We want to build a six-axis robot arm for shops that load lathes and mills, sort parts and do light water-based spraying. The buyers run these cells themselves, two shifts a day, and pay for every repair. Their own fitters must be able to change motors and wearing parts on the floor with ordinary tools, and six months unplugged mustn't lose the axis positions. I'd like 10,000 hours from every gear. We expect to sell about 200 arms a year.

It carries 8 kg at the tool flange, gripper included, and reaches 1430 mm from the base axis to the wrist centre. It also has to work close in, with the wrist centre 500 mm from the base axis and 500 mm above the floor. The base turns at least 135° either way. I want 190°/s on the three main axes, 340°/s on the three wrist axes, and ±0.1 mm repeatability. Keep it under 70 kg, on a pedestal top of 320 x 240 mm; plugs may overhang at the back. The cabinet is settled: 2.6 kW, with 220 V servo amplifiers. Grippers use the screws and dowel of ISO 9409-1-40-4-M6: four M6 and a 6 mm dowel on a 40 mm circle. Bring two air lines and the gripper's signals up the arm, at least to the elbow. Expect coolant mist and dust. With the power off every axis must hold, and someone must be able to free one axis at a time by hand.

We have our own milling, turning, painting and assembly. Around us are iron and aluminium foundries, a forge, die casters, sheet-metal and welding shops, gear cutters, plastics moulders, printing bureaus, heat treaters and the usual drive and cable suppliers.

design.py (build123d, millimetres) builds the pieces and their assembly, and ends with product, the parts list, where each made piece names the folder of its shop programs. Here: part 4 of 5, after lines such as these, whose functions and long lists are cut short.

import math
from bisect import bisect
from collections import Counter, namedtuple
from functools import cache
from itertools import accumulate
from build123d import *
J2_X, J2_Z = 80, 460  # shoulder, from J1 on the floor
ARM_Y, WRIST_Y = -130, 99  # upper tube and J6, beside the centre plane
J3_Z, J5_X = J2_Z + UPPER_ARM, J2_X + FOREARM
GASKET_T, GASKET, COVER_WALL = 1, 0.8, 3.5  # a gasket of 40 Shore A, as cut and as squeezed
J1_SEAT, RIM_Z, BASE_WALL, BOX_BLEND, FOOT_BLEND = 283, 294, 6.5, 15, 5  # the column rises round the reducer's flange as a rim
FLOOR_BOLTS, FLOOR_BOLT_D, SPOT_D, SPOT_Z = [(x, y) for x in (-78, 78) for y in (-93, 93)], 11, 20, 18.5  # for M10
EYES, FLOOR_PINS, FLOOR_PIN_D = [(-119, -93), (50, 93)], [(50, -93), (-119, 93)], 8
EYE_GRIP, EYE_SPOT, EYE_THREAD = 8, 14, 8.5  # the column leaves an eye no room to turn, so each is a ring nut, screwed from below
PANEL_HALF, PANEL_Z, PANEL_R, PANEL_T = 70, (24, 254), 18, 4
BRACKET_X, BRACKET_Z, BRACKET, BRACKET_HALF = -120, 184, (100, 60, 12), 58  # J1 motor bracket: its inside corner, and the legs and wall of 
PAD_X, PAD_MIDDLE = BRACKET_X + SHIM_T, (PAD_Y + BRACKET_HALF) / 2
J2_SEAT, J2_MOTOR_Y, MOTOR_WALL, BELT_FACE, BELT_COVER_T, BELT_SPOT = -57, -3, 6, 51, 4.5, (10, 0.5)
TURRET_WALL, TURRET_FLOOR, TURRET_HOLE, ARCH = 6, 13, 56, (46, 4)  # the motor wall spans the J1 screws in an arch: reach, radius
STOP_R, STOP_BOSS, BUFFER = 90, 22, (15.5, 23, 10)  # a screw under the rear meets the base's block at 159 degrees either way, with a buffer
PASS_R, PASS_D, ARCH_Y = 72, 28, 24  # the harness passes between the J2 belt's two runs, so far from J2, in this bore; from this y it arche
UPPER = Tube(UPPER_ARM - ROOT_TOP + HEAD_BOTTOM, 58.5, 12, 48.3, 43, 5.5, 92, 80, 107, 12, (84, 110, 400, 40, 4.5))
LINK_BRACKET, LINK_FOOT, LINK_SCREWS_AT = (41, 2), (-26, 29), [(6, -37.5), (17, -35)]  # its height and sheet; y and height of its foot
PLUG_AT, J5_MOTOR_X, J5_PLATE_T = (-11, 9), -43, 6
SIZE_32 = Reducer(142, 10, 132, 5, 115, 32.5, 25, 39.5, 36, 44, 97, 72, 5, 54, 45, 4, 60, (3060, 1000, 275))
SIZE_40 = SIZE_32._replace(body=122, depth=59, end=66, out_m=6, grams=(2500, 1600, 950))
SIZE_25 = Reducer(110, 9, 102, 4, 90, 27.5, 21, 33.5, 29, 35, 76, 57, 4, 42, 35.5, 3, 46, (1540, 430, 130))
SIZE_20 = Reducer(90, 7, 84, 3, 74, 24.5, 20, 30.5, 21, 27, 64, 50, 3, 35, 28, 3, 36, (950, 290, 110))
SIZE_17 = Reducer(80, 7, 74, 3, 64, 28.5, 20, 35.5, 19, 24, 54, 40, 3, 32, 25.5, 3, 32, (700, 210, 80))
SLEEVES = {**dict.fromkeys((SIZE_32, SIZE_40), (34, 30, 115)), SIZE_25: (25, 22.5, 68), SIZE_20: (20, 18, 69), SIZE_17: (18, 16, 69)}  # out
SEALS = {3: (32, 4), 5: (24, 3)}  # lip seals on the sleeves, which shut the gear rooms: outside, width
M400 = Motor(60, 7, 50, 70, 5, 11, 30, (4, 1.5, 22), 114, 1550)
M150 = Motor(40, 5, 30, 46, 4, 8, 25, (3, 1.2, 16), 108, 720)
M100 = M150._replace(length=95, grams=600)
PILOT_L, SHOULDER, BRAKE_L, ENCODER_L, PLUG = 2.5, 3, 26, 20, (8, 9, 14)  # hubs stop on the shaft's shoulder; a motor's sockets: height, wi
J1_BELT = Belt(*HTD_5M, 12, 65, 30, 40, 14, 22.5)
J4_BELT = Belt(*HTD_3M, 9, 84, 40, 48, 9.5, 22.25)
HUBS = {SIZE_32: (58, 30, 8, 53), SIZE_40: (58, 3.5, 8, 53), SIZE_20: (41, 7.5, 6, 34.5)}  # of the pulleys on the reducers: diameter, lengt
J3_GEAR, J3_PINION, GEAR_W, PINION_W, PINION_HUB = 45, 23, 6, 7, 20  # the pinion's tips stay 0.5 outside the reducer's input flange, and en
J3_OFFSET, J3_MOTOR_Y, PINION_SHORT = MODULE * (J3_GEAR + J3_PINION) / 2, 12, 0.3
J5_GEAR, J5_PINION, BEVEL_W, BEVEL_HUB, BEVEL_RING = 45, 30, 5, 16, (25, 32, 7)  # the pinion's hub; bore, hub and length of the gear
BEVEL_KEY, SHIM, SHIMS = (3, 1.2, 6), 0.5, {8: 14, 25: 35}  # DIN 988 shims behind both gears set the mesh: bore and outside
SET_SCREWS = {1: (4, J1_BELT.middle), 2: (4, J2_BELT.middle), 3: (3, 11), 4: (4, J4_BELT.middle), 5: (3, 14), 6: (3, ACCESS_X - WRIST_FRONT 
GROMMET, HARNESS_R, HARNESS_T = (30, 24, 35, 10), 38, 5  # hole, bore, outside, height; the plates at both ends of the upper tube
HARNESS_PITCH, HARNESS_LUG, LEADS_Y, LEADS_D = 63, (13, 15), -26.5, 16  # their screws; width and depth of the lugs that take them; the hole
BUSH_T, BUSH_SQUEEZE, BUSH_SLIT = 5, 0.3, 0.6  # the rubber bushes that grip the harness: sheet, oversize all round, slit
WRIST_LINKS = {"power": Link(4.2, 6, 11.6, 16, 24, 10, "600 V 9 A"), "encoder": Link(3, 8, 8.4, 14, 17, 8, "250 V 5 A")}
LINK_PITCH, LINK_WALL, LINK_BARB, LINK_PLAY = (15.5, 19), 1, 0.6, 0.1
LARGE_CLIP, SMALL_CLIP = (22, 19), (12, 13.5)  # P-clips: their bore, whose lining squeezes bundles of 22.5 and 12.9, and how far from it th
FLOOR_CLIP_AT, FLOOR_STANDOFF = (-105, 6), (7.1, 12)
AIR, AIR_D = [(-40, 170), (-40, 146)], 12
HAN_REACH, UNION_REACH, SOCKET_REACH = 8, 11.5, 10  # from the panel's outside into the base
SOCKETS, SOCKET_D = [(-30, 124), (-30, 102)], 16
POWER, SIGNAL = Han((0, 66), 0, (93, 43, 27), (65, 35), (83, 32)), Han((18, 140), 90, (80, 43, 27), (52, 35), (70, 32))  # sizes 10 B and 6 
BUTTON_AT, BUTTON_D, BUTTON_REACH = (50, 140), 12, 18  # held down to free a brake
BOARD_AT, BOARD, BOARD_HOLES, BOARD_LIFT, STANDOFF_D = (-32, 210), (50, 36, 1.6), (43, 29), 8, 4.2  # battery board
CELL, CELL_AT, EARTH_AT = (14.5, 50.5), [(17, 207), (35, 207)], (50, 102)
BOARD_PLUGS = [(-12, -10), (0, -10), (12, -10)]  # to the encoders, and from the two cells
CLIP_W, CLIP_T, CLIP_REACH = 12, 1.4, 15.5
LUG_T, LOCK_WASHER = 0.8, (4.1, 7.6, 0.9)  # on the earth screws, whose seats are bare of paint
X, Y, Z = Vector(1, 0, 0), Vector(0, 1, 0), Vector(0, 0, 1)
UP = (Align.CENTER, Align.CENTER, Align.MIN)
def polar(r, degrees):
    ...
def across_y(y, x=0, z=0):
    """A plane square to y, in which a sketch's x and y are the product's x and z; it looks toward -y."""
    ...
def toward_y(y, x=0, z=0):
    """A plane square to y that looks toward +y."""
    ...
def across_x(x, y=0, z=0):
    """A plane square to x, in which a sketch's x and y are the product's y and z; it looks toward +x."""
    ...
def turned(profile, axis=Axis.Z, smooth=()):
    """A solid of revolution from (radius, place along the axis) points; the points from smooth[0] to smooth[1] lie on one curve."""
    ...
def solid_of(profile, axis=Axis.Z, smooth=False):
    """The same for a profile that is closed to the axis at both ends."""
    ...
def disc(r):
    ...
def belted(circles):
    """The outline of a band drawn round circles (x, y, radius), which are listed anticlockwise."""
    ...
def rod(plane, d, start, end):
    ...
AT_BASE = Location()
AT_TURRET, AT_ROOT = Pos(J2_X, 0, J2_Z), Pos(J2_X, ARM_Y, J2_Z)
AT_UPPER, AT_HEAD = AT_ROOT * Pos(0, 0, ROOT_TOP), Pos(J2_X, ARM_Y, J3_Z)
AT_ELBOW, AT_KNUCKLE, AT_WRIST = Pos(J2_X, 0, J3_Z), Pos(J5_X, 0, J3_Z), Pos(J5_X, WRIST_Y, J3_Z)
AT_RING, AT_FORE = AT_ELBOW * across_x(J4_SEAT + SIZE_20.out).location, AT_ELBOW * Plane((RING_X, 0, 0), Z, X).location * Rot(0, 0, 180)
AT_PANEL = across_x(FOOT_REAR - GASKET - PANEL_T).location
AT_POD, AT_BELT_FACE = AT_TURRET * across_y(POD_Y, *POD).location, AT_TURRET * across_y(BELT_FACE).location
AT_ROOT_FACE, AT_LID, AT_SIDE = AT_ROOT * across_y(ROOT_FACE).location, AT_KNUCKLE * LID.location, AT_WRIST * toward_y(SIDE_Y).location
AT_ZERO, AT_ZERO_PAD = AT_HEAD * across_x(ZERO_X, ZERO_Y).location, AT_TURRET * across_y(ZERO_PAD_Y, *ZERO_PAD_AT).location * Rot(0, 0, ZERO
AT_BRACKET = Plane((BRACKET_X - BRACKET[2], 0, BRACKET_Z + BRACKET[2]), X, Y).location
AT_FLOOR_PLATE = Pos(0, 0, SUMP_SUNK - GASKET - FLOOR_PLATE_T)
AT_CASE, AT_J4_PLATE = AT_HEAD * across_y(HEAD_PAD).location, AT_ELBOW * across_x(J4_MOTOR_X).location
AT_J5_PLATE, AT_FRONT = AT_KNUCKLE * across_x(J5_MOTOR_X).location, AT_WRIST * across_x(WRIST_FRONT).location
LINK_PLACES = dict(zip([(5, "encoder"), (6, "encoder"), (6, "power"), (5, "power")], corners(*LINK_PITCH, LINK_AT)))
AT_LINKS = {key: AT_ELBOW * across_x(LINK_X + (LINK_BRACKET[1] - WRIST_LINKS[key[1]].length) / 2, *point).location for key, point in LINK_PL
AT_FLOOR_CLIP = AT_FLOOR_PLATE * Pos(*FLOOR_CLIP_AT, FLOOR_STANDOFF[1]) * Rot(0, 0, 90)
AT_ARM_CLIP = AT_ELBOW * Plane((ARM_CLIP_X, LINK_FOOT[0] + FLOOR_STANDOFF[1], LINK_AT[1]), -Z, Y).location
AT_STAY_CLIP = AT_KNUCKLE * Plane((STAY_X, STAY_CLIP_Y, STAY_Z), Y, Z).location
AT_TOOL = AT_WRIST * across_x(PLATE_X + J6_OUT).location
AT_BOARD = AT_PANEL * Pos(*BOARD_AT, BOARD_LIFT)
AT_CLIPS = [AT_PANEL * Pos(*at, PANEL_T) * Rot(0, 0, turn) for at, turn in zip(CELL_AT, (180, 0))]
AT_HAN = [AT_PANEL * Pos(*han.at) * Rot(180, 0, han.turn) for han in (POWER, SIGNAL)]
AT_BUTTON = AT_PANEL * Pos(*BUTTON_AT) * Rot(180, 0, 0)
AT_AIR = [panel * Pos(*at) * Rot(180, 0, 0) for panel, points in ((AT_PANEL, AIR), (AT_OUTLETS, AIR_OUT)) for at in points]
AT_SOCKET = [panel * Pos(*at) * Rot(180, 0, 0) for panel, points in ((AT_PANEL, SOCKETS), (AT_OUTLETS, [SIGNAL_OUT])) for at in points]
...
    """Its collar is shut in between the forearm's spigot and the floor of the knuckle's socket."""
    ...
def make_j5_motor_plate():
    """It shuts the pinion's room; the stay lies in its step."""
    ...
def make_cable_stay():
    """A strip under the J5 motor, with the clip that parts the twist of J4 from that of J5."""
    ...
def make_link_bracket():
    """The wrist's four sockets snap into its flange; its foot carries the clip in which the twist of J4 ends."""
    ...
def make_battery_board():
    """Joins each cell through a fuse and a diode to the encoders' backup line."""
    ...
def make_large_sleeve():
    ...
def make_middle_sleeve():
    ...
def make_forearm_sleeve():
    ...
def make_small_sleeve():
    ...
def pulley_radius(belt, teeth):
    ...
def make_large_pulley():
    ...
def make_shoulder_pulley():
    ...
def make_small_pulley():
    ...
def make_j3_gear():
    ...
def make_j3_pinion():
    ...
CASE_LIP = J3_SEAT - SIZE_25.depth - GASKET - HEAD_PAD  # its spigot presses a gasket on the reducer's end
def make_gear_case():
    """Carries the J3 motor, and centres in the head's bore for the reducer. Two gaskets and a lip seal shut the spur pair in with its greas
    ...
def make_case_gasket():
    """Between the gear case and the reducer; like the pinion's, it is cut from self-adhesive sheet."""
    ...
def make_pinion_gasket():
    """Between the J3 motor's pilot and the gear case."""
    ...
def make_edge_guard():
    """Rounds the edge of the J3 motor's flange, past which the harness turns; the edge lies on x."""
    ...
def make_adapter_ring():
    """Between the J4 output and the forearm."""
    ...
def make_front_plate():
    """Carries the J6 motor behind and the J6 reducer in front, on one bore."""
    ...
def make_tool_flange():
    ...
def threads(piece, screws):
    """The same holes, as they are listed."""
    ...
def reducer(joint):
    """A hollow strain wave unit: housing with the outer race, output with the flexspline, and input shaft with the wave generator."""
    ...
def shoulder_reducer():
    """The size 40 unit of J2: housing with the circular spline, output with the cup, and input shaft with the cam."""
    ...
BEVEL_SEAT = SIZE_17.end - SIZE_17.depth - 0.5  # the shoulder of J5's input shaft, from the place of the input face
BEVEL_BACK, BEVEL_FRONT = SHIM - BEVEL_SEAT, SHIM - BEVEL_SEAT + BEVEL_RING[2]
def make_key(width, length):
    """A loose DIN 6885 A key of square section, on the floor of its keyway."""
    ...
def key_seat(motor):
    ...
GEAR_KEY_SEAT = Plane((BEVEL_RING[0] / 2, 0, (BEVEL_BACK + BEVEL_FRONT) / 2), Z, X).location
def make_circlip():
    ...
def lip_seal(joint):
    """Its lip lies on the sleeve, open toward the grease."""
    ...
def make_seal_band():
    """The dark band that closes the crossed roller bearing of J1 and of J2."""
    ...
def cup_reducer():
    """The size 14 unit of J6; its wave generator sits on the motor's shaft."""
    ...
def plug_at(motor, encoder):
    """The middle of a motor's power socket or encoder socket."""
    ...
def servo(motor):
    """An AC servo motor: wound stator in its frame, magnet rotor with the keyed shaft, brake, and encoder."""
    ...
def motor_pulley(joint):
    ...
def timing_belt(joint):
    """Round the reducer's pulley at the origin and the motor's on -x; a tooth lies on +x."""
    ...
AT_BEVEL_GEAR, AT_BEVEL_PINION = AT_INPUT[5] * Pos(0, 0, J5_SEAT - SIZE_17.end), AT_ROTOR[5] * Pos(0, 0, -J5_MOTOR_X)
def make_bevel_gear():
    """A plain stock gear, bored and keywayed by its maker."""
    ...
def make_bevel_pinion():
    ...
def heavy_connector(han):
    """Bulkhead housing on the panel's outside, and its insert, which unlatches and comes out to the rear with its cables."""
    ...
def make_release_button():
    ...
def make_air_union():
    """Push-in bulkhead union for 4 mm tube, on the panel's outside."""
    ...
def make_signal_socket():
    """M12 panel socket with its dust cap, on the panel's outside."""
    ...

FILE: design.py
def link_socket(link):
    """It snaps into a panel at half its length, between two ribs and two sprung barbs."""
    half, back, front = link.thick / 2, (link.length - LINK_BRACKET[1]) / 2, (link.length + LINK_BRACKET[1]) / 2 + LINK_PLAY
    with BuildPart() as socket:
        with BuildSketch(across_y(0)):
            Polygon((half - 1, back - 1.5), (half + 1, back - 1.5), (half + 1, back), (half, back), (half, front), (half + LINK_BARB, front), (half, front + 4), (half - 1, front + 4), align=None)
        extrude(amount=link.wide / 4, both=True)
        mirror(about=Plane.YZ)
        Box(link.thick, link.wide, link.length, align=UP)
        Box(link.thick - 2 * LINK_WALL, link.wide - 2 * LINK_WALL, link.plug, align=UP, mode=Mode.SUBTRACT)
    return socket.part


def link_plug(link):
    """Latched in its socket."""
    with BuildPart() as plug:
        with Locations((0, 0, -link.plug)):
            Box(link.thick - 2 * LINK_WALL - LINK_PLAY, link.wide - 2 * LINK_WALL - LINK_PLAY, 2 * link.plug, align=UP)
        with Locations((0, 0, -link.plug + 1)):  # the key of the latch
            Box(link.thick + 1, 4, link.plug - 2, align=UP)
    return plug.part


def nut(d, across, height):
    with BuildPart() as part:
        with BuildSketch():
            RegularPolygon(across / 2, 6, major_radius=False)
            Circle(d / 2, mode=Mode.SUBTRACT)
        extrude(amount=height)
    return part.part


def make_cell():
    with BuildPart() as cell:
        Cylinder(CELL[0] / 2, CELL[1], rotation=(90, 0, 0))
        chamfer(cell.edges().filter_by(GeomType.CIRCLE), 0.6)
    return cell.part


def p_clip(d, reach, m):
    """It lies on z = 0, round a line above the y axis and parallel to it, with its screw toward +x."""
    r, t = d / 2, CLIP_T
    with BuildPart() as clip:
        with BuildSketch(across_y(0)):
            with Locations((0, r + t)):
                Circle(r + t)
            Rectangle(reach + 6, 2 * t, align=Align.MIN)
            with Locations((0, r + t)):
                Circle(r, mode=Mode.SUBTRACT)
        extrude(amount=CLIP_W / 2, both=True)
        with Locations((reach, 0, 2 * t)):
            Hole(CLEARANCE[m] / 2)
    return clip.part


def make_earth_lug():
    with BuildPart() as lug:
        add(holed_plate(belted([(0, 0, 4), (0, -9, 2)]), LUG_T, ([(0, 0)], 4.3)))
        add(rod(toward_y(-15, z=2.2), 4.4, 0, 7))
    return lug.part


def make_grommet():
    hole, bore, outside, height = (size / 2 for size in GROMMET)
    half = HARNESS_T / 2
    with BuildPart() as grommet:
        add(turned([(bore, -height), (outside, -height + 1), (outside, -half), (hole, -half), (hole, half), (outside, half), (outside, height - 1), (bore, height)]))
    return grommet.part


def make_eye_nut():
    """DIN 582, M8."""
    with BuildPart() as eye:
        add(solid_of([(10, 0), (10, 2.7), (6, EYE_THREAD)]))
        with Locations(Location((0, 0, 18), (90, 0, 0))):
            Torus(14, 3.95)
        Cylinder(EYE_SCREWS.m / 2, EYE_THREAD + 2, align=UP, mode=Mode.SUBTRACT)
    return eye.part


def screw(m, length, head, socket):
    """A screw from the (radius, z) points of its head, with a hexagon socket (across flats, depth); the shank points down."""
    with BuildPart() as part:
        add(solid_of([(0.38 * m, -length), (m / 2, 0.12 * m - length), *head]))
        with BuildSketch(Plane.XY.offset(head[-1][1])):
            RegularPolygon(socket[0] / 2, 6, major_radius=False)
        extrude(amount=-socket[1], mode=Mode.SUBTRACT)
    return part.part


def cap_screw(m, length):
    r = SCREW_HEAD[m] / 2
    return screw(m, length, [(m / 2, 0), (r, 0), (r, 0.9 * m), (0.9 * r, m)], (SOCKET_KEY[m], 0.55 * m))


def set_screw(m, length):
    return screw(m, length, [(m / 2, 0)], (m / 2, 0.39 * length))


def button_screw(length):
    return screw(3, length, [(1.5, 0), (2.85, 0), (2.85, 0.4), (2.2, 1.2), (1.3, 1.65)], (2, 1.1))


def make_sunk_screw():
    return screw(3, LID_SCREWS.length, [(1.5, 1.5 - SUNK_HEAD / 2), (SUNK_HEAD / 2, 0)], (2, 1.1))


def dowel(d):
    with BuildPart() as pin:
        Cylinder(d / 2, PIN_L[d], align=UP)
        chamfer(pin.edges().filter_by(GeomType.CIRCLE), d / 10)
    return pin.part


def bush(inside, outside, length):
    return holed_plate(disc(outside / 2), length, ([(0, 0)], inside))


# ---------------------------------------------------------------- harness
def bends(*way):
    """Points and directions along straight runs and bends, from (body, corner, radius); the two ends have no radius."""
    points = [Vector(corner[1]) for corner in way]
    runs = [(b - a).normalized() for a, b in zip(points, points[1:])]
    stations = [(way[0][0], points[0], runs[0])]
    for (body, _, radius), p, a, b in zip(way[1:-1], points[1:], runs, runs[1:]):
        reach = radius * math.tan(math.radians(a.get_angle(b)) / 2)
        stations += [(body, p - a * reach, a), (body, p + b * reach, b)]
    return stations + [(way[-1][0], points[-1], runs[-1])]


def beside(stations, offset):
    """The way of one cable in a bundle, which starts so far from its middle."""
    way, last = [], stations[0][2]
    for body, point, run in stations:
        if last.cross(run).length > 1e-6:
            offset = offset.rotate(Axis((0, 0, 0), last.cross(run)), last.get_angle(run))
        way.append((body, point + offset, last := run))
    return way


def at(place, *point):
    return (place * Pos(*point)).position

def motor_end(joint, encoder, face):
    """Where a cable enters a motor's socket, on the face that looks this way in the motor's own axes."""
    middle, plane = plug_at(MOTORS[joint], encoder), Plane(AT_MOTOR[joint])
    point = plane.from_local_coords(middle + Vector(*(a * b / 2 for a, b in zip(face, PLUG))))
    return point, (plane.from_local_coords(middle) - point).normalized()


# Each line is a greased, braided sleeve of loose ETFE cores and screened pairs, 2.5 across at most, with no jacket to bind them; a line's diameter is its sleeve's.
# The bundle is laid round the power cable of J4, J5 and J6: each line's diameter, colour, and angle from the wrist's encoder cable.
TRUNK = 8.5
BUNDLE = {"wrist power": (TRUNK, "orange", 0), "wrist encoder": (6.5, "green", 0), "signals": (4.5, "black", 46), "air 2": (4, "blue", 85), "J3 power": (6, "orange", 128),
          "J2 power": (7.5, "orange", 181), "J2 encoder": (5, "green", 231), "J3 encoder": (5, "green", 275), "air 1": (4, "blue", 316)}
BRANCHES = {"power": (5.5, "orange"), "encoder": (5, "green")}  # in the elbow, the wrist's two cables each part into three of these
BEND, LAY, LAY_ANGLES = 3.05, 3.8, (180, 90)  # least radius, in diameters; the forearm's four cables from their middle; how the bundle lies at the panel and in the head
LOOP_Y, LOOP_Z, PAST_J5 = 56, 92, -25.5  # the loops beside the J1 motor; where the cables pass the J5 motor
LINK_LOOPS = [(16, 34, 45), (16, 38, 62), (19, 47, 82), (17.5, 35, 35)]  # by which the cables reach the wrist's plugs: how far behind, how wide, and at what angle
SHOULDER_AT, ELBOW_AT = Vector(J2_X, 0, J2_Z), Vector(J2_X, 0, J3_Z)


def in_bundle(name):
    d, _, angle = BUNDLE[name]
    return polar((TRUNK + d) / 2 * (d < TRUNK), angle)


def lower_spine():
    """A loop that lets the panel come 150 off, the floor clip, half a coil for J1's twist, the arch through the J2 belt and back into the sleeve, and the arm root."""
    x, y, z = at(AT_FLOOR_CLIP, 0, 0, LARGE_CLIP[0] / 2 + CLIP_T)
    loop = [(-20, -LOOP_Y, LOOP_Z), (-20, -LOOP_Y, z), (x - 38, -LOOP_Y, z), (x - 38, y, z)]
    coil = [(-50, y, z), (-2, 60, z + 3), (66, 20, 52), (44, -50, 104), (0, 0, 162)]
    passage, r = SHOULDER_AT + (PASS_AT[0], 0, PASS_AT[1]), PASS_R / 2
    return bends(("base", (-100, -LOOP_Y, LOOP_Z)), *(("base", corner, 31) for corner in loop), *(("base", corner, r) for corner in coil),
                 *(("turret", corner, r) for corner in ((0, 0, 330), passage - Y * 21, passage + Y * (ARCH_Y + r), SHOULDER_AT + Y * (ARCH_Y + r))),
                 ("upper arm", SHOULDER_AT + Y * ARM_Y, r + 9), ("upper arm", at(AT_UPPER, 0, 0, 20)))


def upper_spine():
    return bends(("upper arm", at(AT_HEAD, 0, 0, -145)), ("upper arm", at(AT_HEAD, 0, 0, -95), 60), ("upper arm", at(AT_HEAD, 0, 4, -55), 60), ("upper arm", at(AT_HEAD, 0, 4, 3), 28), ("elbow", ELBOW_AT + (0, -26, 3)))


def along(spine, point, angle):
    """The way of what lies at this point of the bundle's section."""
    return beside(spine, Plane((0, 0, 0), Y if spine[0][2].X else X, spine[0][2]).from_local_coords(Vector(*point).rotate(Axis.Z, angle)))


def section(spine, angle, station, seat):
    """How the bundle lies where a straight run from this station passes a bush's seat."""
    _, middle, run = spine[station]
    return Plane(middle + run * (seat - middle).dot(run), along(spine, (1, 0), angle)[station][1] - middle, run).location


def laid(body, d, *way):
    """From a point by corners to a point, all on one body."""
    return bends((body, way[0]), *((body, corner, BEND * d) for corner in way[1:-1]), (body, way[-1]))


def onward(last, body, d, lead, *way):
    """From a cable's last point straight on for a length, then by corners to a point."""
    _, point, run = last
    return laid(body, d, point, point + run * lead, *way)[1:]


def into(joint, name, face, lead):
    """The last corner before a motor's socket, and the socket."""
    point, run = motor_end(joint, "encoder" in name, face)
    return point - run * lead, point


def on_panel(y, z, inward=HAN_REACH):
    return at(AT_PANEL, y, z, inward)


def in_elbow(*points):
    return [ELBOW_AT + point for point in points]


def twisted(first, last, count=6):
    """The helix in which a line lies in the upper tube, between two stations."""
    start, end = at(AT_UPPER, 0, 0, 150), at(AT_UPPER, 0, 0, UPPER.length - 50)
    offset, target = (Vector(p.X - start.X, p.Y - start.Y) for _, p, _ in (first, last))
    turn = math.degrees(math.atan2(offset.cross(target).Z, offset.dot(target))) % 360
    spots = [offset.rotate(Axis.Z, turn * k / count) for k in range(count + 1)]
    lean = math.radians(turn) / (end - start).length
    return [("upper arm", start + (end - start) * k / count + spot, (Z + Z.cross(spot) * lean * (0 < k < count)).normalized()) for k, spot in enumerate(spots)]


def bundle_way(name):
    """From the panel, by the bundle, to a motor, an outlet, or the place where the cable parts."""
    d = BUNDLE[name][0]
    start = {"wrist power": on_panel(-22, 74), "J2 power": on_panel(-12, 60), "J3 power": on_panel(0, 74), "wrist encoder": on_panel(10, 124), "J2 encoder": on_panel(10, 136), "J3 encoder": on_panel(10, 148),
             "signals": on_panel(*SOCKETS[0], SOCKET_REACH), "air 1": on_panel(*AIR[0], UNION_REACH), "air 2": on_panel(*AIR[1], UNION_REACH)}[name]
    lower = along(lower_spine(), in_bundle(name), LAY_ANGLES[0])
    way = laid("base", d, start, start + X * 2.2 * d, lower[0][1] - X * 2.2 * d, lower[0][1])[:-1]
    if name.startswith("J2"):
        x, y, _ = lower[J1_RUN][1]
        last = ("turret", Vector(x, y, J1_SEAT + SIZE_32.out + BUSH_T), Z)
        return way + lower[:J1_RUN + 1] + [last] + onward(last, "turret", d, 30 + 3 * d, *into(2, name, (0, 0, 1), 45))
    upper = along(upper_spine(), in_bundle(name), LAY_ANGLES[1])
    if name.startswith("J3"):
        x, y, _ = LEADS[name]  # they leave the bundle where it is gripped, and run beside it to a bush of their own
        aside, corner = at(AT_LEAD_BUSH, x, y, 0), into(3, name, (0, 0, 1), 50 if "encoder" in name else 27)
        wide = [at(AT_UPPER, 5 * x, y, z) for y, z in ((0, 70), (LEADS_Y / 2, 130), (LEADS_Y / 2, UPPER.length - 110))]
        return way + lower + onward(lower[-1], "upper arm", d, 10, *wide, aside - Z * 30, aside + Z * 25, *corner)
    lower += twisted(lower[-1], upper[0])
    if name.startswith("wrist"):
        return way + lower + upper
    outlet, reach, reach_x, far = (AT_SOCKET[-1], SOCKET_REACH, 34, 44) if name == "signals" else (AT_AIR[1 + int(name[-1])], UNION_REACH, 44 - 6 * int(name[-1]), 20 + 8 * int(name[-1]))
    end = at(outlet, 0, 0, -reach)  # a loop lets the cover come off
    return way + lower + upper + onward(upper[-1], "elbow", d, 15, *in_elbow((reach_x, -10, end.Z - J3_Z), (reach_x, far, end.Z - J3_Z)), Vector(J2_X - 10, far, end.Z), end + X * 12, end)


def branch_ways(joint, kind):
    """From where a wrist cable parts to the J4 motor; or to a connector, and from there down the forearm."""
    d, first = BRANCHES[kind][0], along(upper_spine(), in_bundle(f"wrist {kind}"), LAY_ANGLES[1])[-1]
    if joint == 4:
        return [[first, *(onward(first, "elbow", d, 14, *into(4, kind, (1, 0, 0), 17)) if kind == "encoder" else onward(first, "elbow", d, 24, into(4, kind, (1, 0, 0), 0)[1]))]]
    k, link = list(LINK_PLACES).index((joint, kind)), WRIST_LINKS[kind]
    plug, socket = (at(AT_LINKS[joint, kind], 0, 0, z) for z in (-link.plug, link.length))
    (back, length, angle), (y, z) = LINK_LOOPS[k], polar(LAY, 45 + 90 * k)
    rear = plug - X * back
    top = rear + (0, *polar(length, angle))
    to_plug = [first, *onward(first, "elbow", d, top.Y - first[1].Y, top, rear, plug)]
    clip, stay = (at(place, 0, 0, SMALL_CLIP[0] / 2 + CLIP_T) for place in (AT_ARM_CLIP, AT_STAY_CLIP))
    spine = bends(("elbow", clip - X * CLIP_W / 2), ("elbow", clip + X * 20, 21), ("elbow", ELBOW_AT + (67, 0, 0), 21), ("forearm", at(AT_KNUCKLE, -330, 0, 0), 90), ("forearm", stay - X * 40, 90), ("forearm", stay + X * CLIP_W / 2))
    way = beside(spine, Vector(0, y, z))
    way = laid("elbow", d, socket, socket + X * 6.5, way[0][1] - X * 6.5, way[0][1])[:-1] + way
    if joint == 5:
        return [to_plug, way + onward(way[-1], "forearm", d, 11, *into(5, kind, (0, 0, -1), 14 if kind == "encoder" else 38))]
    up = math.copysign(1, plug_at(M100, kind == "encoder").Y)  # it passes over or under the J6 motor
    z, (end, _) = up * (d / 2 + 0.05), motor_end(6, kind == "encoder", (0, up, 0))
    way += onward(way[-1], "forearm", d, 9, *(at(AT_KNUCKLE, *point) for point in ((-160, PAST_J5, z), (2, PAST_J5, z), (0, 30, z), (0, 40, z))))
    way += [bush_end := ("wrist", at(AT_WRIST, 0, WRIST_BUSH_Y + BUSH_T, z), Y)]
    return [to_plug, way + onward(bush_end, "wrist", d, 10, Vector((J5_X + end.X) / 2, WRIST_Y - 9, J3_Z + up * 30), Vector(end.X, end.Y, J3_Z + up * 30), end)]


def cable_bush(r, cables):
    """Slit rubber that is pressed into its seat, and so closes on the outermost cables (x, y, diameter)."""
    with BuildPart() as part:
        with BuildSketch():
            Circle(r + BUSH_SQUEEZE)
            add(belted([(x, y, d / 2 + 0.05) for x, y, d in cables]), mode=Mode.SUBTRACT)
            Rectangle(2 * r, BUSH_SLIT, align=(Align.MAX, Align.CENTER), mode=Mode.SUBTRACT)
        extrude(amount=BUSH_T)
    return part.part


def outermost(*names, shift=0):
    return [(in_bundle(name)[0] - shift, in_bundle(name)[1], BUNDLE[name][0]) for name in names]


# Where the bushes grip. Over half its range a joint twists its cables between two grips: J1 155 degrees in 500, J2 109 in 490, J3 180 in 720, J4 180 in 400, J5 150 in 280.
# That is more than a jacketed cable bears (180 degrees a metre, which shears one of 8.5 by 1.3%), hence the loose cores: at J5, the worst, they are sheared by 1.2%.
J1_RUN, WRIST_BUSH_Y = 18, -41
LEADS = {"J3 power": (3.05, 0, BUNDLE["J3 power"][0]), "J3 encoder": (-2.55, 0, BUNDLE["J3 encoder"][0])}
AT_TURRET_BUSH = section(lower_spine(), LAY_ANGLES[0], J1_RUN, AT_OUTPUT[1].position)
AT_ROOT_BUSH = section(lower_spine(), LAY_ANGLES[0], -1, AT_HARNESS[0].position)
AT_LEAD_BUSH = AT_HARNESS[1] * Pos(0, LEADS_Y)
AT_ELBOW_BUSH = section(upper_spine(), LAY_ANGLES[1], -1, AT_OUTPUT[3].position) * Pos(3, 0)


def make_turret_bush():
    return cable_bush(TURRET_HOLE / 2, outermost("wrist encoder", "signals", "air 2", "J3 power", "J2 power", "J2 encoder", "J3 encoder", "air 1"))


def make_root_bush():
    return cable_bush(GROMMET[0] / 2, outermost("wrist encoder", "signals", "air 2", "J3 power", "J3 encoder", "air 1"))


def make_lead_bush():
    return cable_bush(LEADS_D / 2, list(LEADS.values()))


def make_elbow_bush():
    return cable_bush(ELBOW_BORE[-1][0] / 2, outermost("wrist encoder", "signals", "air 2", "wrist power", "air 1", shift=3))


def make_wrist_bush():
    """In the J5 sleeve, which turns with the wrist."""
    return cable_bush(SLEEVES[SIZE_17][1] / 2, [(0, way * (d / 2 + 0.05), d) for way, (d, _) in zip((1, -1), BRANCHES.values())])


def short_leads():
    """What stays in the base: diameter, colour, and the way. Those that leave the panel have a loop, so that it comes off for the cells."""
    def lead(d, colour, *way):
        return d, colour, laid("base", d, *way)

    board, lug = BOARD_LIFT + BOARD[2] + 6, at(BASE_EARTH_SCREW.at, 0, -15, 2.2)
    leads = [lead(7.5, "orange", on_panel(18, 60), on_panel(18, 60, 22), (-135, LOOP_Y, 45), (-40, LOOP_Y, 45), (-40, LOOP_Y, LOOP_Z), (-148, LOOP_Y, LOOP_Z), *into(1, "power", (1, 0, 0), 26)),
             lead(5, "green", on_panel(26, 124), on_panel(26, 124, 18), (-140, LOOP_Y - 8, 112), (-70, LOOP_Y - 8, 112), (-70, LOOP_Y - 8, 72), (-138, LOOP_Y - 8, 72), *into(1, "encoder", (1, 0, 0), 16)),
             lead(4, "black", on_panel(*SOCKETS[1], SOCKET_REACH), on_panel(*SOCKETS[1], 23), on_panel(-34, 56, 23), on_panel(-26, 56)),  # brake release, and its return by the button
             lead(2, "black", on_panel(SOCKETS[1][0] + 4, SOCKETS[1][1], SOCKET_REACH), on_panel(SOCKETS[1][0] + 4, SOCKETS[1][1], 17), on_panel(36, 104, 14), on_panel(BUTTON_AT[0] - 2, BUTTON_AT[1] - 14, 27), on_panel(BUTTON_AT[0] - 2, BUTTON_AT[1], 26), on_panel(BUTTON_AT[0] - 2, BUTTON_AT[1], BUTTON_REACH)),
             lead(2, "black", on_panel(BUTTON_AT[0] + 2, BUTTON_AT[1], BUTTON_REACH), on_panel(BUTTON_AT[0] + 2, BUTTON_AT[1], 26), on_panel(BUTTON_AT[0] + 2, 100, 26), on_panel(14, 76, 16), on_panel(14, 76)),
             lead(3, "yellow", on_panel(EARTH_AT[0], EARTH_AT[1] - 15, PANEL_T + 2.2), on_panel(EARTH_AT[0], EARTH_AT[1] - 22, PANEL_T + 2.2), on_panel(46, 72, 19), on_panel(26, 70, 19), on_panel(26, 70)),
             lead(3, "yellow", lug, lug - Y * 12, (-155, 24, 205), (-155, 60, 175), (-155, 62, 30), (-155, 34, 30), on_panel(26, 54, 18), on_panel(26, 54)),
             lead(2, "red", on_panel(BOARD_AT[0] + BOARD_PLUGS[0][0], BOARD_AT[1] + BOARD_PLUGS[0][1], board), on_panel(BOARD_AT[0] + BOARD_PLUGS[0][0], BOARD_AT[1] + BOARD_PLUGS[0][1], 23), on_panel(10, 159, 20), on_panel(10, 159))]
    for (y, z), (u, v) in zip(CELL_AT, BOARD_PLUGS[1:]):
        end, high = z - CELL[1] / 2, PANEL_T + CLIP_T + CELL[0] / 2
        leads.append(lead(2, "red", on_panel(y, end, high), on_panel(y, end - 8, high), on_panel(y - 18, end - 6, 22), on_panel(BOARD_AT[0] + u, BOARD_AT[1] + v, 24), on_panel(BOARD_AT[0] + u, BOARD_AT[1] + v, board)))
    return leads


def harness():
    cables = [(d, colour, bundle_way(name)) for name, (d, colour, _) in BUNDLE.items()]
    cables += [(*cable, way) for joint in (4, 5, 6) for kind, cable in BRANCHES.items() for way in branch_ways(joint, kind)] + short_leads()
    apart = lambda way: [b for a, b in zip([None, *way], way) if not a or (b[1] - a[1]).length > 0.5]
    return [{"d": d, "finish": f"{colour} rubber", "through": [[body, list(point), list(run)] for body, point, run in apart(way)]} for d, colour, way in cables]


# ---------------------------------------------------------------- the whole robot
LINKS = "base", "turret", "upper arm", "elbow", "forearm", "wrist", "flange"
CAP_SCREWS = [*FLANGE.values(), *OUTPUT.values(), INPUT[1], INPUT[2], INPUT[4], *MOUNT.values(), ROOT_JOINT, HEAD_JOINT, RING_JOINT, KNUCKLE_JOINT, PANEL_SCREWS, FLOOR_SCREWS, BRACKET_SCREWS, HAN_SCREWS, CLIP_SCREWS,
              EARTH_SCREW, BASE_EARTH_SCREW, BOARD_SCREWS, EYE_SCREWS, STOP_SCREW, GUARD_SCREWS, POD_SCREWS, BELT_SCREWS, HEAD_COVER_SCREWS, CASE_BOLTS, ELBOW_COVER_SCREWS, J4_PLATE_SCREWS, J5_PLATE_SCREWS,
              FLOOR_CLIP_SCREW, LINK_SCREWS, ARM_CLIP_SCREW, STAY_CLIP_SCREW, SIDE_SCREWS, FRONT_SCREWS, *HARNESS_SCREWS]
BUTTON_SCREWS = {"Button screw": [ROOT_SCREWS, INPUT[3]], "Short button screw": [ZERO_SCREWS, ZERO_PAD_SCREWS]}
PINS, PIN_NAMES = [*DOWELS, *FLANGE_PINS.values(), *OUTPUT_PINS.values()], {3: "Small dowel", 4: "Dowel", 6: "Large dowel"}
FASTENERS = [*((f"Screw M{s.m}x{s.length}", s) for s in CAP_SCREWS), *((name, s) for name, sets in BUTTON_SCREWS.items() for s in sets), *((PIN_NAMES[s.d], s) for s in PINS)]


def seated(screws, piece, lift=0):
    return [screws.at * Pos(*point, screws.grip + lift) * piece for point in screws.points]


def cap_screws(m, length):
    """All the cap screws of one size, in their places."""
    piece = cap_screw(m, length)
    return [copy for screws in CAP_SCREWS if (screws.m, screws.length) == (m, length) for copy in seated(screws, piece)]


def button_screws(name):
    piece = button_screw(BUTTON_SCREWS[name][0].length)
    return [copy for screws in BUTTON_SCREWS[name] for copy in seated(screws, piece)]


def dowels(d):
    piece = dowel(d)
    return [pins.at * Pos(*point, -PIN_L[d] / 2) * piece for pins in PINS if pins.d == d for point in pins.points]


def heads(*sets):
    """The names of the copies in these sets of screws or dowels."""
    count, names = Counter(), []
    for name, screws in FASTENERS:
        names += [f"{name}-{count[name] + k + 1}" for k in range(len(screws.points)) if any(screws is wanted for wanted in sets)]
        count[name] += len(screws.points)
    return names


def on_shaft(joint, length):
    """Where the set screw stands that bears on a motor's shaft."""
    return AT_ROTOR[joint] * toward_y(MOTORS[joint].shaft / 2 - 0.005 + length, z=SET_SCREWS[joint][1]).location


def under(screws):
    """Where the gasket lies under the cover that these screws hold."""
    return screws.at * Pos(0, 0, (GASKET - GASKET_T) / 2)


if __name__ == "__main__":
    large, shoulder, middle, slim, small, cup = reducer(1), shoulder_reducer(), reducer(3), reducer(4), reducer(5), cup_reducer()
    servos = {joint: servo(motor) for joint, motor in MOTORS.items()}
    seal_band, drive_pulley, shim = make_seal_band(), motor_pulley(1), make_bracket_shim()
    large_sleeve, nut_bar, harness_plate = make_large_sleeve(), make_nut_bar(), make_harness_plate()
    union, socket, cell, lug, lock_washer = make_air_union(), make_signal_socket(), make_cell(), make_earth_lug(), bush(*LOCK_WASHER)
    links, power, signal = {kind: (link_socket(link), link_plug(link)) for kind, link in WRIST_LINKS.items()}, heavy_connector(POWER), heavy_connector(SIGNAL)
    clip, large_clip, small_clip = p_clip(CELL[0] - 0.2, CLIP_REACH, CLIP_SCREWS.m), p_clip(*LARGE_CLIP, FLOOR_CLIP_SCREW.m), p_clip(*SMALL_CLIP, ARM_CLIP_SCREW.m)
    union_nut, socket_nut, roof_plug, gear_shim = nut(AIR_D, 14, 4), nut(SOCKET_D, 19, 3), set_screw(ROOF_PLUGS[0].m, ROOF_PLUGS[0].length), bush(BEVEL_RING[0], SHIMS[BEVEL_RING[0]], SHIM)
    long_set_screw, short_set_screw, standoff, clip_standoff = set_screw(4, 8), set_screw(3, 3), bush(3, STANDOFF_D, BOARD_LIFT), bush(FLOOR_CLIP_SCREW.m, *FLOOR_STANDOFF)
    inside = Pos(0, 0, -PANEL_T) * Rot(180, 0, 0)

    def on_belt(joint):
        return AT_INPUT[joint] * Pos(0, 0, HUBS[REDUCERS[joint]][1] + BELTS[joint].face / 2)

    assembly = Compound(children=[
        AT_BASE * make_base(),  # Base-1
        AT_TURRET * make_turret(),  # Turret-1
        AT_ROOT * make_arm_root(),  # Arm root-1
        AT_UPPER * make_upper_tube(),  # Upper tube-1
        AT_HEAD * make_arm_head(),  # Arm head-1
        AT_ELBOW * make_elbow_housing(),  # Elbow housing-1
        AT_RING * make_adapter_ring(),  # Adapter ring-1
        AT_FORE * make_forearm_tube(),  # Forearm tube-1
        AT_KNUCKLE * make_knuckle(),  # Knuckle-1
        AT_WRIST * make_wrist_housing(),  # Wrist housing-1
        AT_FRONT * make_front_plate(),  # Front plate-1
        AT_TOOL * make_tool_flange(),  # Tool flange-1
        AT_PANEL * make_connector_panel(),  # Connector panel-1
        AT_FLOOR_PLATE * make_floor_plate(),  # Floor plate-1
        AT_POD * make_motor_cover(),  # Motor cover-1
        AT_BELT_COVER * make_belt_cover(),  # Belt cover-1
        AT_ROOT_FACE * Pos(0, 0, GASKET) * make_root_cover(),  # Root cover-1
        AT_HEAD * make_head_cover(),  # Head cover-1
        AT_ELBOW * make_elbow_cover(),  # Elbow cover-1
        AT_LID * Pos(0, 0, GASKET) * make_knuckle_cover(),  # Knuckle cover-1
        AT_SIDE * Pos(0, 0, GASKET) * make_wrist_cover(),  # Wrist cover-1
        under(PANEL_SCREWS) * make_panel_gasket(),  # Panel gasket-1
        under(FLOOR_SCREWS) * make_floor_gasket(),  # Floor gasket-1
        under(POD_SCREWS) * make_motor_gasket(),  # Motor gasket-1
        under(BELT_SCREWS) * make_belt_gasket(),  # Belt gasket-1
        under(ROOT_SCREWS) * make_root_gasket(),  # Root gasket-1
        under(HEAD_COVER_SCREWS) * make_head_gasket(),  # Head gasket-1
        under(ELBOW_COVER_SCREWS) * make_elbow_gasket(),  # Elbow gasket-1
        under(LID_SCREWS) * make_knuckle_gasket(),  # Knuckle gasket-1
        under(SIDE_SCREWS) * make_wrist_gasket(),  # Wrist gasket-1
        under(CASE_BOLTS) * Pos(0, 0, -CASE_LIP - GASKET) * make_case_gasket(),  # Case gasket-1
        AT_MOTOR[3] * Pos(0, 0, PILOT_L + (GASKET - GASKET_T) / 2) * make_pinion_gasket(),  # Pinion gasket-1
        AT_ZERO * make_zero_plate(),  # Zero plate-1
        AT_ZERO_PAD * make_shoulder_zero_plate(),  # Shoulder zero plate-1
        AT_TURRET * make_belt_guard(),  # Belt guard-1
        AT_HEAD * Pos(0, J3_MOTOR_Y, J3_OFFSET - M400.frame / 2) * make_edge_guard(),  # Edge guard-1
        AT_KNUCKLE * make_cable_stay(),  # Cable stay-1
        AT_KNUCKLE * make_cable_liner(),  # Cable liner-1
        AT_ELBOW * make_link_bracket(),  # Link bracket-1
        AT_BRACKET * make_motor_bracket(),  # J1 motor bracket-1
        *[across_x(BRACKET_X, way * PAD_MIDDLE).location * shim for way in (-1, 1)],  # Bracket shim
        *[AT_MOTOR[2] * Pos(way * NUT_PITCH / 2, 0, MOTOR_WALL) * nut_bar for way in (-1, 1)],  # Nut bar
        AT_CASE * make_gear_case(),  # J3 gear case-1
        AT_J4_PLATE * make_j4_motor_plate(),  # J4 motor plate-1
        AT_J5_PLATE * make_j5_motor_plate(),  # J5 motor plate-1
        AT_INPUT[1] * make_large_pulley(),  # Large pulley-1
        AT_INPUT[2] * make_shoulder_pulley(),  # Shoulder pulley-1
        AT_INPUT[4] * make_small_pulley(),  # Small pulley-1
        AT_INPUT[3] * make_j3_gear(),  # J3 gear-1
        AT_ROTOR[3] * make_j3_pinion(),  # J3 pinion-1
        *[AT_OUTPUT[j] * large_sleeve for j in (1, 2)],  # Large sleeve
        AT_OUTPUT[3] * make_middle_sleeve(),  # Middle sleeve-1
        AT_OUTPUT[4] * make_forearm_sleeve(),  # Forearm sleeve-1
        AT_OUTPUT[5] * make_small_sleeve(),  # Small sleeve-1
        *[place * harness_plate for place in AT_HARNESS],  # Harness plate
        AT_TURRET_BUSH * make_turret_bush(),  # Turret bush-1
        AT_ROOT_BUSH * make_root_bush(),  # Root bush-1
        AT_LEAD_BUSH * make_lead_bush(),  # Lead bush-1
        AT_ELBOW_BUSH * make_elbow_bush(),  # Elbow bush-1
        AT_WRIST * toward_y(WRIST_BUSH_Y).location * make_wrist_bush(),  # Wrist bush-1
        AT_BOARD * make_battery_board(),  # Battery board-1
        AT_REDUCER[1] * large[0],  # J1 reducer housing-1
        AT_REDUCER[1] * large[1],  # J1 reducer output-1
        AT_INPUT[1] * large[2],  # J1 wave generator-1
        AT_REDUCER[2] * shoulder[0],  # J2 reducer housing-1
        AT_REDUCER[2] * shoulder[1],  # J2 reducer output-1
        AT_INPUT[2] * shoulder[2],  # J2 wave generator-1
        AT_REDUCER[3] * middle[0],  # J3 reducer housing-1
        AT_REDUCER[3] * middle[1],  # J3 reducer output-1
        AT_INPUT[3] * middle[2],  # J3 wave generator-1
        AT_REDUCER[4] * slim[0],  # J4 reducer housing-1
        AT_REDUCER[4] * slim[1],  # J4 reducer output-1
        AT_INPUT[4] * slim[2],  # J4 wave generator-1
        AT_REDUCER[5] * small[0],  # J5 reducer housing-1
        AT_REDUCER[5] * small[1],  # J5 reducer output-1
        AT_INPUT[5] * small[2],  # J5 wave generator-1
        AT_REDUCER[6] * cup[0],  # J6 reducer housing-1
        AT_REDUCER[6] * cup[1],  # J6 reducer output-1
        AT_ROTOR[6] * cup[2],  # J6 wave generator-1
        AT_MOTOR[1] * servos[1][0],  # J1 stator-1
        AT_ROTOR[1] * servos[1][1],  # J1 rotor-1
        AT_MOTOR[1] * servos[1][2],  # J1 brake-1
        AT_MOTOR[1] * servos[1][3],  # J1 encoder-1
        AT_MOTOR[2] * servos[2][0],  # J2 stator-1
        AT_ROTOR[2] * servos[2][1],  # J2 rotor-1
        AT_MOTOR[2] * servos[2][2],  # J2 brake-1
        AT_MOTOR[2] * servos[2][3],  # J2 encoder-1
        AT_MOTOR[3] * servos[3][0],  # J3 stator-1
        AT_ROTOR[3] * servos[3][1],  # J3 rotor-1
        AT_MOTOR[3] * servos[3][2],  # J3 brake-1
        AT_MOTOR[3] * servos[3][3],  # J3 encoder-1
        AT_MOTOR[4] * servos[4][0],  # J4 stator-1
        AT_ROTOR[4] * servos[4][1],  # J4 rotor-1
        AT_MOTOR[4] * servos[4][2],  # J4 brake-1
        AT_MOTOR[4] * servos[4][3],  # J4 encoder-1
        AT_MOTOR[5] * servos[5][0],  # J5 stator-1
        AT_ROTOR[5] * servos[5][1],  # J5 rotor-1
        AT_MOTOR[5] * servos[5][2],  # J5 brake-1
        AT_MOTOR[5] * servos[5][3],  # J5 encoder-1
        AT_MOTOR[6] * servos[6][0],  # J6 stator-1
        AT_ROTOR[6] * servos[6][1],  # J6 rotor-1
        AT_MOTOR[6] * servos[6][2],  # J6 brake-1
        AT_MOTOR[6] * servos[6][3],  # J6 encoder-1
        AT_REDUCER[1] * seal_band,  # J1 seal band-1
        AT_REDUCER[2] * seal_band,  # J2 seal band-1
        *[AT_ROTOR[j] * drive_pulley for j in (1, 2)],  # Motor pulley 30
        AT_ROTOR[4] * motor_pulley(4),  # Motor pulley 40-1
        on_belt(1) * timing_belt(1),  # J1 belt-1
        on_belt(2) * timing_belt(2),  # J2 belt-1
        on_belt(4) * timing_belt(4),  # J4 belt-1
        AT_BEVEL_GEAR * make_bevel_gear(),  # Bevel gear-1
        AT_BEVEL_PINION * make_bevel_pinion(),  # Bevel pinion-1
        *[AT_INPUT[5] * Pos(0, 0, z) * gear_shim for z in (-BEVEL_SEAT, BEVEL_FRONT)],  # Gear shim
        AT_MOTOR[5] * Pos(0, 0, SHOULDER) * bush(M150.shaft, SHIMS[M150.shaft], SHIM),  # Pinion shim-1
        AT_INPUT[5] * GEAR_KEY_SEAT * Pos(0, 0, BEVEL_KEY[1] - BEVEL_KEY[0]) * make_key(*BEVEL_KEY[::2]),  # Gear key-1
        AT_ROTOR[5] * key_seat(M150) * Pos(0, 0, M150.key[1] - M150.key[0]) * make_key(*M150.key[::2]),  # Pinion key-1
        AT_INPUT[5] * Pos(0, 0, BEVEL_FRONT + SHIM) * make_circlip(),  # Circlip-1
        AT_SEAL[3] * lip_seal(3),  # J3 lip seal-1
        AT_SEAL[5] * lip_seal(5),  # J5 lip seal-1
        *[AT_LINKS[j, "power"] * links["power"][0] for j in (5, 6)],  # Wrist socket
        *[AT_LINKS[j, "power"] * links["power"][1] for j in (5, 6)],  # Wrist plug
        *[AT_LINKS[j, "encoder"] * links["encoder"][0] for j in (5, 6)],  # Encoder socket
        *[AT_LINKS[j, "encoder"] * links["encoder"][1] for j in (5, 6)],  # Encoder plug
        AT_HAN[0] * power[0],  # Heavy connector-1
        AT_HAN[0] * power[1],  # Heavy insert-1
        AT_HAN[1] * signal[0],  # Encoder connector-1
        AT_HAN[1] * signal[1],  # Encoder insert-1
        AT_BUTTON * make_release_button(),  # Release button-1
        AT_SOCKET[1] * socket,  # Brake socket-1
        *[place * union for place in AT_AIR],  # Air union
        *[place * inside * union_nut for place in (*AT_AIR, AT_BUTTON)],  # Union nut
        *[place * socket for place in AT_SOCKET[::2]],  # Signal socket
        *[place * inside * socket_nut for place in AT_SOCKET],  # Socket nut
        *[place * Pos(0, 0, CELL[0] / 2 + CLIP_T - 0.1) * cell for place in AT_CLIPS],  # Cell
        *[place * clip for place in AT_CLIPS],  # Cell clip
        AT_FLOOR_CLIP * large_clip,  # Large clip-1
        *[place * small_clip for place in (AT_ARM_CLIP, AT_STAY_CLIP)],  # Small clip
        *[copy for screw_ in (FLOOR_CLIP_SCREW, ARM_CLIP_SCREW) for copy in seated(screw_, clip_standoff, -screw_.grip - FLOOR_STANDOFF[1])],  # Clip standoff
        *seated(STAY_CLIP_SCREW, nut(STAY_CLIP_SCREW.m, 7, 3.2), -STAY_CLIP_SCREW.grip - 3.2),  # Clip nut
        *[copy for screw_ in (EARTH_SCREW, BASE_EARTH_SCREW) for copy in seated(screw_, lug, -screw_.grip)],  # Earth lug
        *[AT_PANEL * Pos(*point) * standoff for point in STANDOFFS],  # Standoff
        AT_HARNESS[1] * Pos(0, 0, HARNESS_T / 2) * make_grommet(),  # Grommet-1
        *seated(STOP_SCREW, bush(*BUFFER)),  # Stop buffer
        *spread(make_eye_nut(), Plane.XY.offset(SPOT_Z), EYES),  # Eye nut
        *dowels(3),  # Small dowel
        *dowels(4),  # Dowel
        *dowels(6),  # Large dowel
        *seated(JACK_SCREWS, set_screw(JACK_SCREWS.m, JACK_SCREWS.length), JACK_SCREWS.length - BRACKET_SCREWS.grip),  # Jack screw
        *[copy for plug in ROOF_PLUGS for copy in seated(plug, roof_plug)],  # Roof plug
        *seated(CASE_PLUG, set_screw(CASE_PLUG.m, CASE_PLUG.length)),  # Case plug
        *[on_shaft(j, 8) * long_set_screw for j in BELTS],  # Set screw M4x8
        *[on_shaft(j, 3) * short_set_screw for j in (3, 5, 6)],  # Set screw M3x3
        *seated(GREASE_HOLE, set_screw(GREASE_HOLE.m, GREASE_HOLE.length)),  # Grease plug
        *seated(ACCESS_HOLE, set_screw(ACCESS_HOLE.m, ACCESS_HOLE.length)),  # Access plug
        *seated(SPARE_HOLE, set_screw(SPARE_HOLE.m, SPARE_HOLE.length), -0.5),  # Spare plug
        *[copy for screw_ in (EARTH_SCREW, BASE_EARTH_SCREW) for copy in seated(screw_, lock_washer, -LOCK_WASHER[2])],  # Lock washer
        *seated(J4_PLATE_SCREWS, bush(4.3, 9, 0.8), -0.8),  # Washer
        *button_screws("Button screw"),  # Button screw
        *button_screws("Short button screw"),  # Short button screw
        *seated(LID_SCREWS, make_sunk_screw()),  # Sunk screw
        *cap_screws(3, 6),  # Screw M3x6
        *cap_screws(3, 8),  # Screw M3x8
        *cap_screws(3, 10),  # Screw M3x10
        *cap_screws(3, 12),  # Screw M3x12
        *cap_screws(4, 6),  # Screw M4x6
        *cap_screws(4, 8),  # Screw M4x8
        *cap_screws(4, 10),  # Screw M4x10
        *cap_screws(4, 12),  # Screw M4x12
        *cap_screws(4, 16),  # Screw M4x16
        *cap_screws(4, 20),  # Screw M4x20
        *cap_screws(4, 30),  # Screw M4x30
        *cap_screws(5, 14),  # Screw M5x14
        *cap_screws(5, 20),  # Screw M5x20
        *cap_screws(5, 25),  # Screw M5x25
        *cap_screws(6, 20),  # Screw M6x20
        *cap_screws(6, 25),  # Screw M6x25
        *cap_screws(8, 16),  # Screw M8x16
        *cap_screws(10, 12),  # Screw M10x12
    ])

    ORANGE, GREY = "#ee7600 paint", "#3a3a3c paint"

    def made(material, finish, *names):
        return {name: {"folder": name.lower().replace(" ", "_"), "material": material, "finish": finish} for name in names}

    def bought(name, material, finish, grams, *holes):
        return {"bought": name, "material": material, "finish": finish, "grams": grams, **({"threads": list(holes)} if holes else {})}

    def thread(male, d, pitch, start, end):
        return {"male": male, "d": d, "pitch": pitch, "from": list(start), "to": list(end)}

    def for_set_screw(joint, outside, shift=0):
        m, z = SET_SCREWS[joint]
        return thread(False, m, PITCH[m], (0, outside, z + shift), (0, MOTORS[joint].shaft / 2, z + shift))

    # Direction, range, lasting and peak torque in N m, speed in degrees a second. The peak is the reducer's, but at J2 the controller's, which spares J1's bearing; the lasting torque is the lesser of the motor's and the reducer's limit of average torque.
    #   Overall ratio                       107   160   157    60    75    50    the motors turn at 4700 to 6000 rpm
    #   Motor, for good, after losses       173   311   135    25    24    11    three times that for a moment
    #   Reducer, limit of average torque    217   484   113    44    34     9
    #   Reducer, for 10000 h at 2000 rpm    153   345    82    33    21     7    life goes by the cube mean of a cycle
    # The controller cuts speed and acceleration by pose and load. It keeps J2 under its peak, J3's mean input speed, pauses included, under 1200 rpm, and every output bearing under its TILT, in N m.
    # J4's carries forearm, wrist and load: 71 at rest, 140 at J3's peak, and 168 in a swing of J1 at full speed; only a load whose centre stands far out from the flange is slowed for it.
    AXES = {1: (Z, (-155, 155), 173, 395, 267), 2: (Y, (-55, 162), 311, 530, 220), 3: (Y, (-270, 90), 113, 178, 220), 4: (X, (-180, 180), 25, 73, 504), 5: (Y, (-150, 150), 24, 44, 378), 6: (X, (-360, 360), 9, 23, 720)}
    TILT = {1: 580, 2: 580, 3: 258, 4: 187, 5: 124, 6: 41}
    J2_RATED, J2_REPEATED = 345, 738  # of its gear, in N m
    RATIOS, WATTS = {1: 80, 2: 100, 3: 80, 4: 50, 5: 50, 6: 50}, {1: 750, 2: 1000, 3: 400, 4: 200, 5: 150, 6: 100}
    pieces = {
        **made("cast iron", GREY, "Base"),
        **made("aluminium A356", ORANGE, "Turret", "Arm root", "Upper tube", "Arm head", "Elbow housing", "Forearm tube", "Knuckle", "Wrist housing"),  # tempered to T6
        **made("aluminium 6061-T6", ORANGE, "Adapter ring", "Front plate"),
        **made("aluminium 6061-T6", GREY, "Root cover", "Knuckle cover", "Wrist cover"),
        **made("aluminium 6061-T6", "aluminium", "J3 gear case", "J4 motor plate", "J5 motor plate", "Large pulley", "Shoulder pulley", "Small pulley", "J1 motor bracket", "Bracket shim", "Harness plate"),
        **made("aluminium A356", GREY, "Motor cover", "Belt cover", "Head cover", "Elbow cover"),
        **made("mild steel S235", GREY, "Connector panel", "Floor plate"),
        **made("mild steel S235", "zinc steel", "Nut bar", "Link bracket"),
        **made("alloy steel 42CrMo4", "blackened steel", "J3 gear", "J3 pinion"),
        **made("alloy steel 42CrMo4", "#5e5856 phosphated steel", "Tool flange"),
        **made("stainless steel 304", "stainless steel", "Zero plate", "Shoulder zero plate", "Cable stay"),
        **made("PA12", "white plastic", "Belt guard", "Edge guard", "Cable liner"),
        **made("acetal (POM)", "white plastic", "Large sleeve", "Middle sleeve", "Forearm sleeve", "Small sleeve"),
        **made("rubber NBR", "black rubber", *(f"{name} gasket" for name in ("Panel", "Floor", "Motor", "Belt", "Root", "Head", "Elbow", "Knuckle", "Wrist", "Case", "Pinion"))),
        **made("rubber NBR", "black rubber", "Turret bush", "Root bush", "Lead bush", "Elbow bush", "Wrist bush"),
        **made("FR4", "green plastic", "Battery board"),
        "Motor pulley 30": bought("timing pulley round-tooth 5 mm, 30 teeth, flanged, with hub, bore 19 with keyway", "aluminium", "aluminium", 68, for_set_screw(1, pulley_radius(J1_BELT, J1_BELT.small))),
        "Motor pulley 40": bought("timing pulley round-tooth 3 mm, 40 teeth, flanged, with hub, bore 11 with keyway", "aluminium", "aluminium", 36, for_set_screw(4, pulley_radius(J4_BELT, J4_BELT.small))),
        **{f"J{j} belt": bought(f"timing belt round-tooth {b.pitch} mm, {b.width} wide, endless, {b.pitch * b.teeth} long, {b.teeth} teeth", "rubber", "black rubber", b.pitch ** 2 * b.teeth * b.width // 1500) | {"flexible": True}
           for j, b in BELTS.items()},
        "Bevel gear": bought("bevel gear, module 1, 45 teeth, induction hardened, bore 25 with keyway", "steel", "blackened steel", 34),
        "Bevel pinion": bought("bevel gear, module 1, 30 teeth, induction hardened, bore 8 with keyway", "steel", "blackened steel", 37, for_set_screw(5, BEVEL_HUB / 2, J5_MOTOR_X)),
        "Gear shim": bought("shim ring DIN 988, 25 x 35 x 0.5", "steel", "steel", 1.8),

        "Pinion shim": bought("shim ring DIN 988, 8 x 14 x 0.5", "steel", "steel", 0.4),
        **{name: bought(f"parallel key DIN6885 A {w} x {w} x {length}, steel C45", "steel C45", "bright steel", round(length * 0.0675, 2)) for name, (w, _, length) in (("Gear key", BEVEL_KEY), ("Pinion key", M150.key))},
        "Circlip": bought("external circlip DIN 471, 25 x 1.2", "spring steel", "blackened steel", 1.9) | {"flexible": True},
        **{f"J{j} lip seal": bought(f"rotary shaft seal {SLEEVES[REDUCERS[j]][0]} x {outside} x {width}, NBR", "rubber NBR", "black rubber", width - 1) for j, (outside, width) in SEALS.items()},
        **{f"{name} {part}": bought(f"heavy-duty connector {size}, bulkhead housing for rear mounting with keyed {insert} insert, 250 V 10 A", material, finish, round(share * grams))
           for name, size, insert, grams in (("Heavy", "10 B", "42-pin male", 190), ("Encoder", "6 B", "24-pin female", 160))
           for part, share, material, finish in (("connector", 0.7, "aluminium", "#c4c9de paint"), ("insert", 0.3, "PC", "#c4c9de plastic"))},
        "Release button": bought("panel push button 12 mm, momentary, flush, sealed, with plug-on leads, 36 V 2 A", "stainless steel", "stainless steel", 9, thread(True, BUTTON_D, 1, (0, 0, 0), (0, 0, -12))),
        "Air union": bought("push-in bulkhead union, 4 mm tube, M12x1, 10 bar", "brass", "#c4c9de plastic", 20, thread(True, AIR_D, 1, (0, 0, 0), (0, 0, -9))),
        "Union nut": bought("bulkhead nut M12x1", "brass", "nickel", 2, thread(False, AIR_D, 1, (0, 0, 0), (0, 0, 4))),
        **{name: bought(f"M12 panel socket, 8 pins, A-coded, {contacts}, with M16x1.5 thread, seal, cap and plug-on lead, 30 V 2 A", "brass", "#c4c9de plastic", 22, thread(True, SOCKET_D, 1.5, (0, 0, 0), (0, 0, -SOCKET_REACH)))
           for name, contacts in (("Signal socket", "female"), ("Brake socket", "male"))},  # neither takes the other's plug
        "Socket nut": bought("lock nut M16x1.5", "brass", "nickel", 3, thread(False, SOCKET_D, 1.5, (0, 0, 0), (0, 0, 3))),
        "Cell": bought("primary cell ER14505, 3.6 V 2.6 Ah, with lead and plug", "steel", "purple plastic", 19),
        "Cell clip": bought("P-clip, nylon, for 14 mm", "PA6", "white plastic", 1.6) | {"flexible": True},
        **{name: bought(f"P-clip {d} mm, band {CLIP_W} wide, rubber-lined steel, M4", "steel", "zinc steel", grams) for name, (d, _), grams in (("Large clip", LARGE_CLIP, 9), ("Small clip", SMALL_CLIP, 6))},
        "Lock washer": bought("spring lock washer M4, DIN 127 B, 4.1 x 7.6 x 0.9", "spring steel", "zinc steel", 0.2),
        **{f"{name} {half}": bought(f"crimp connector, panel socket and plug as a pair, {link.pitch} mm pitch, 2 x {link.poles // 2} poles, polarised, latching, {link.rating}", "PA6", finish, round(link.thick * link.wide * length / 1200, 1))
           for name, link, finish in zip(("Wrist", "Encoder"), WRIST_LINKS.values(), ("white plastic", "black plastic")) for half, length in (("socket", link.length), ("plug", 2 * link.plug))},
        "Stop buffer": bought("polyurethane buffer bush {} x {} x {}, 95 Shore A".format(*BUFFER), "rubber", "black rubber", 4),
        "Earth lug": bought("ring terminal M4, 2.5 mm2", "copper", "tin", 1),
        "Grommet": bought("rubber grommet for a 30 mm hole, 30 x 24, 5 mm panel", "rubber", "black rubber", 4),
        "Eye nut": bought("eye nut DIN582 M8, 140 kg, steel C15E", "steel", GREY, 45, thread(False, EYE_SCREWS.m, PITCH[EYE_SCREWS.m], (0, 0, 0), (0, 0, EYE_THREAD))),
        "Roof plug": bought("screw plug DIN906 M10x1, hexagon socket 5", "steel", "blackened steel", 3.5, thread(True, ROOF_PLUGS[0].m, ROOF_PLUGS[0].fine, (0, 0, 0), (0, 0, -ROOF_PLUGS[0].length))),
        "Standoff": {"bought": f"STANDOFF M3x{BOARD_LIFT}"},
        "Clip standoff": {"bought": f"STANDOFF M{FLOOR_CLIP_SCREW.m}x{FLOOR_STANDOFF[1]}"},
        "Clip nut": {"bought": f"ISO4032 M{STAY_CLIP_SCREW.m}"},
        **{name: {"bought": f"ISO2338 {d}x{PIN_L[d]}"} for d, name in PIN_NAMES.items()},
        "Washer": {"bought": "ISO7089 M4"},
        **{name: {"bought": f"ISO7380 M3x{sets[0].length}", "finish": "stainless steel"} for name, sets in BUTTON_SCREWS.items()},
        **{name: {"bought": size, "finish": "blackened steel"} for name, size in {
            "Set screw M4x8": "ISO4026 M4x8", "Set screw M3x3": "ISO4026 M3x3", "Grease plug": "ISO4026 M8x6", "Access plug": "ISO4026 M6x6", "Case plug": "ISO4026 M6x6", "Spare plug": "ISO4026 M4x4",
            "Jack screw": "ISO4026 M6x16", "Sunk screw": f"ISO10642 M3x{LID_SCREWS.length}",
            **{f"Screw M{s.m}x{s.length}": f"ISO4762 M{s.m}x{s.length}" for s in CAP_SCREWS}}.items()},
    }
    pieces["J3 pinion"]["threads"] = [for_set_screw(3, PINION_HUB / 2)]
    for j, motor in MOTORS.items():
        name = f"AC servo motor {WATTS[j]} W, 220 V, {motor.frame} frame, {motor.shaft} mm keyed shaft with seal, 3000 to 6000 rpm, with 24 V brake and 17-bit absolute encoder"
        for part, share, material, finish in (("stator", 0.56, "steel", "black paint"), ("rotor", 0.2, "steel", "steel"), ("brake", 0.19, "steel", "black paint"), ("encoder", 0.05, "PA6", "black plastic")):
            pieces[f"J{j} {part}"] = bought(name, material, finish, round(share * motor.grams))
        size, grams = {SIZE_40: 40, SIZE_32: 32, SIZE_25: 25, SIZE_20: 20, SIZE_17: 17}.get(REDUCERS.get(j), 14), REDUCERS[j].grams if j < 6 else (370, 150, 50)
        if j in INPUT:
            intake = f"input flange {REDUCERS[j].in_d} with six M{REDUCERS[j].in_m}"
        else:
            intake = f"plain input shaft {BEVEL_RING[0]} h6 with shoulder, keyway {BEVEL_KEY[0]} x {BEVEL_KEY[2]} and DIN 471 groove" if j == 5 else f"input bore {motor.shaft} with keyway"
        rating = f"{J2_REPEATED} N m repeated peak, {J2_RATED} N m rated, cup gear housed to order" if j == 2 else f"{AXES[j][3]} N m repeated peak"
        name = (f"strain wave reducer, {'hollow' if j < 6 else 'cup'} unit {size}, high-torque series, {RATIOS[j]} to 1, {rating}, sealed, "
                f"with crossed roller output bearing for {TILT[j]} N m of tilt, {intake}")
        pieces[f"J{j} reducer housing"] = bought(name, "steel", "blackened steel" if j == 1 else "#d5d9ea paint", grams[0])
        pieces[f"J{j} reducer output"] = bought(name, "steel", "steel", grams[1], *threads(AT_REDUCER[j], OUTPUT[j]))
        pieces[f"J{j} wave generator"] = bought(name, "steel", "steel", grams[2], *(threads(AT_INPUT[j], INPUT[j]) if j in INPUT else [for_set_screw(6, 7)] * (j == 6)))
        if j < 3:
            pieces[f"J{j} seal band"] = bought(name, "steel", "blackened steel", 40)
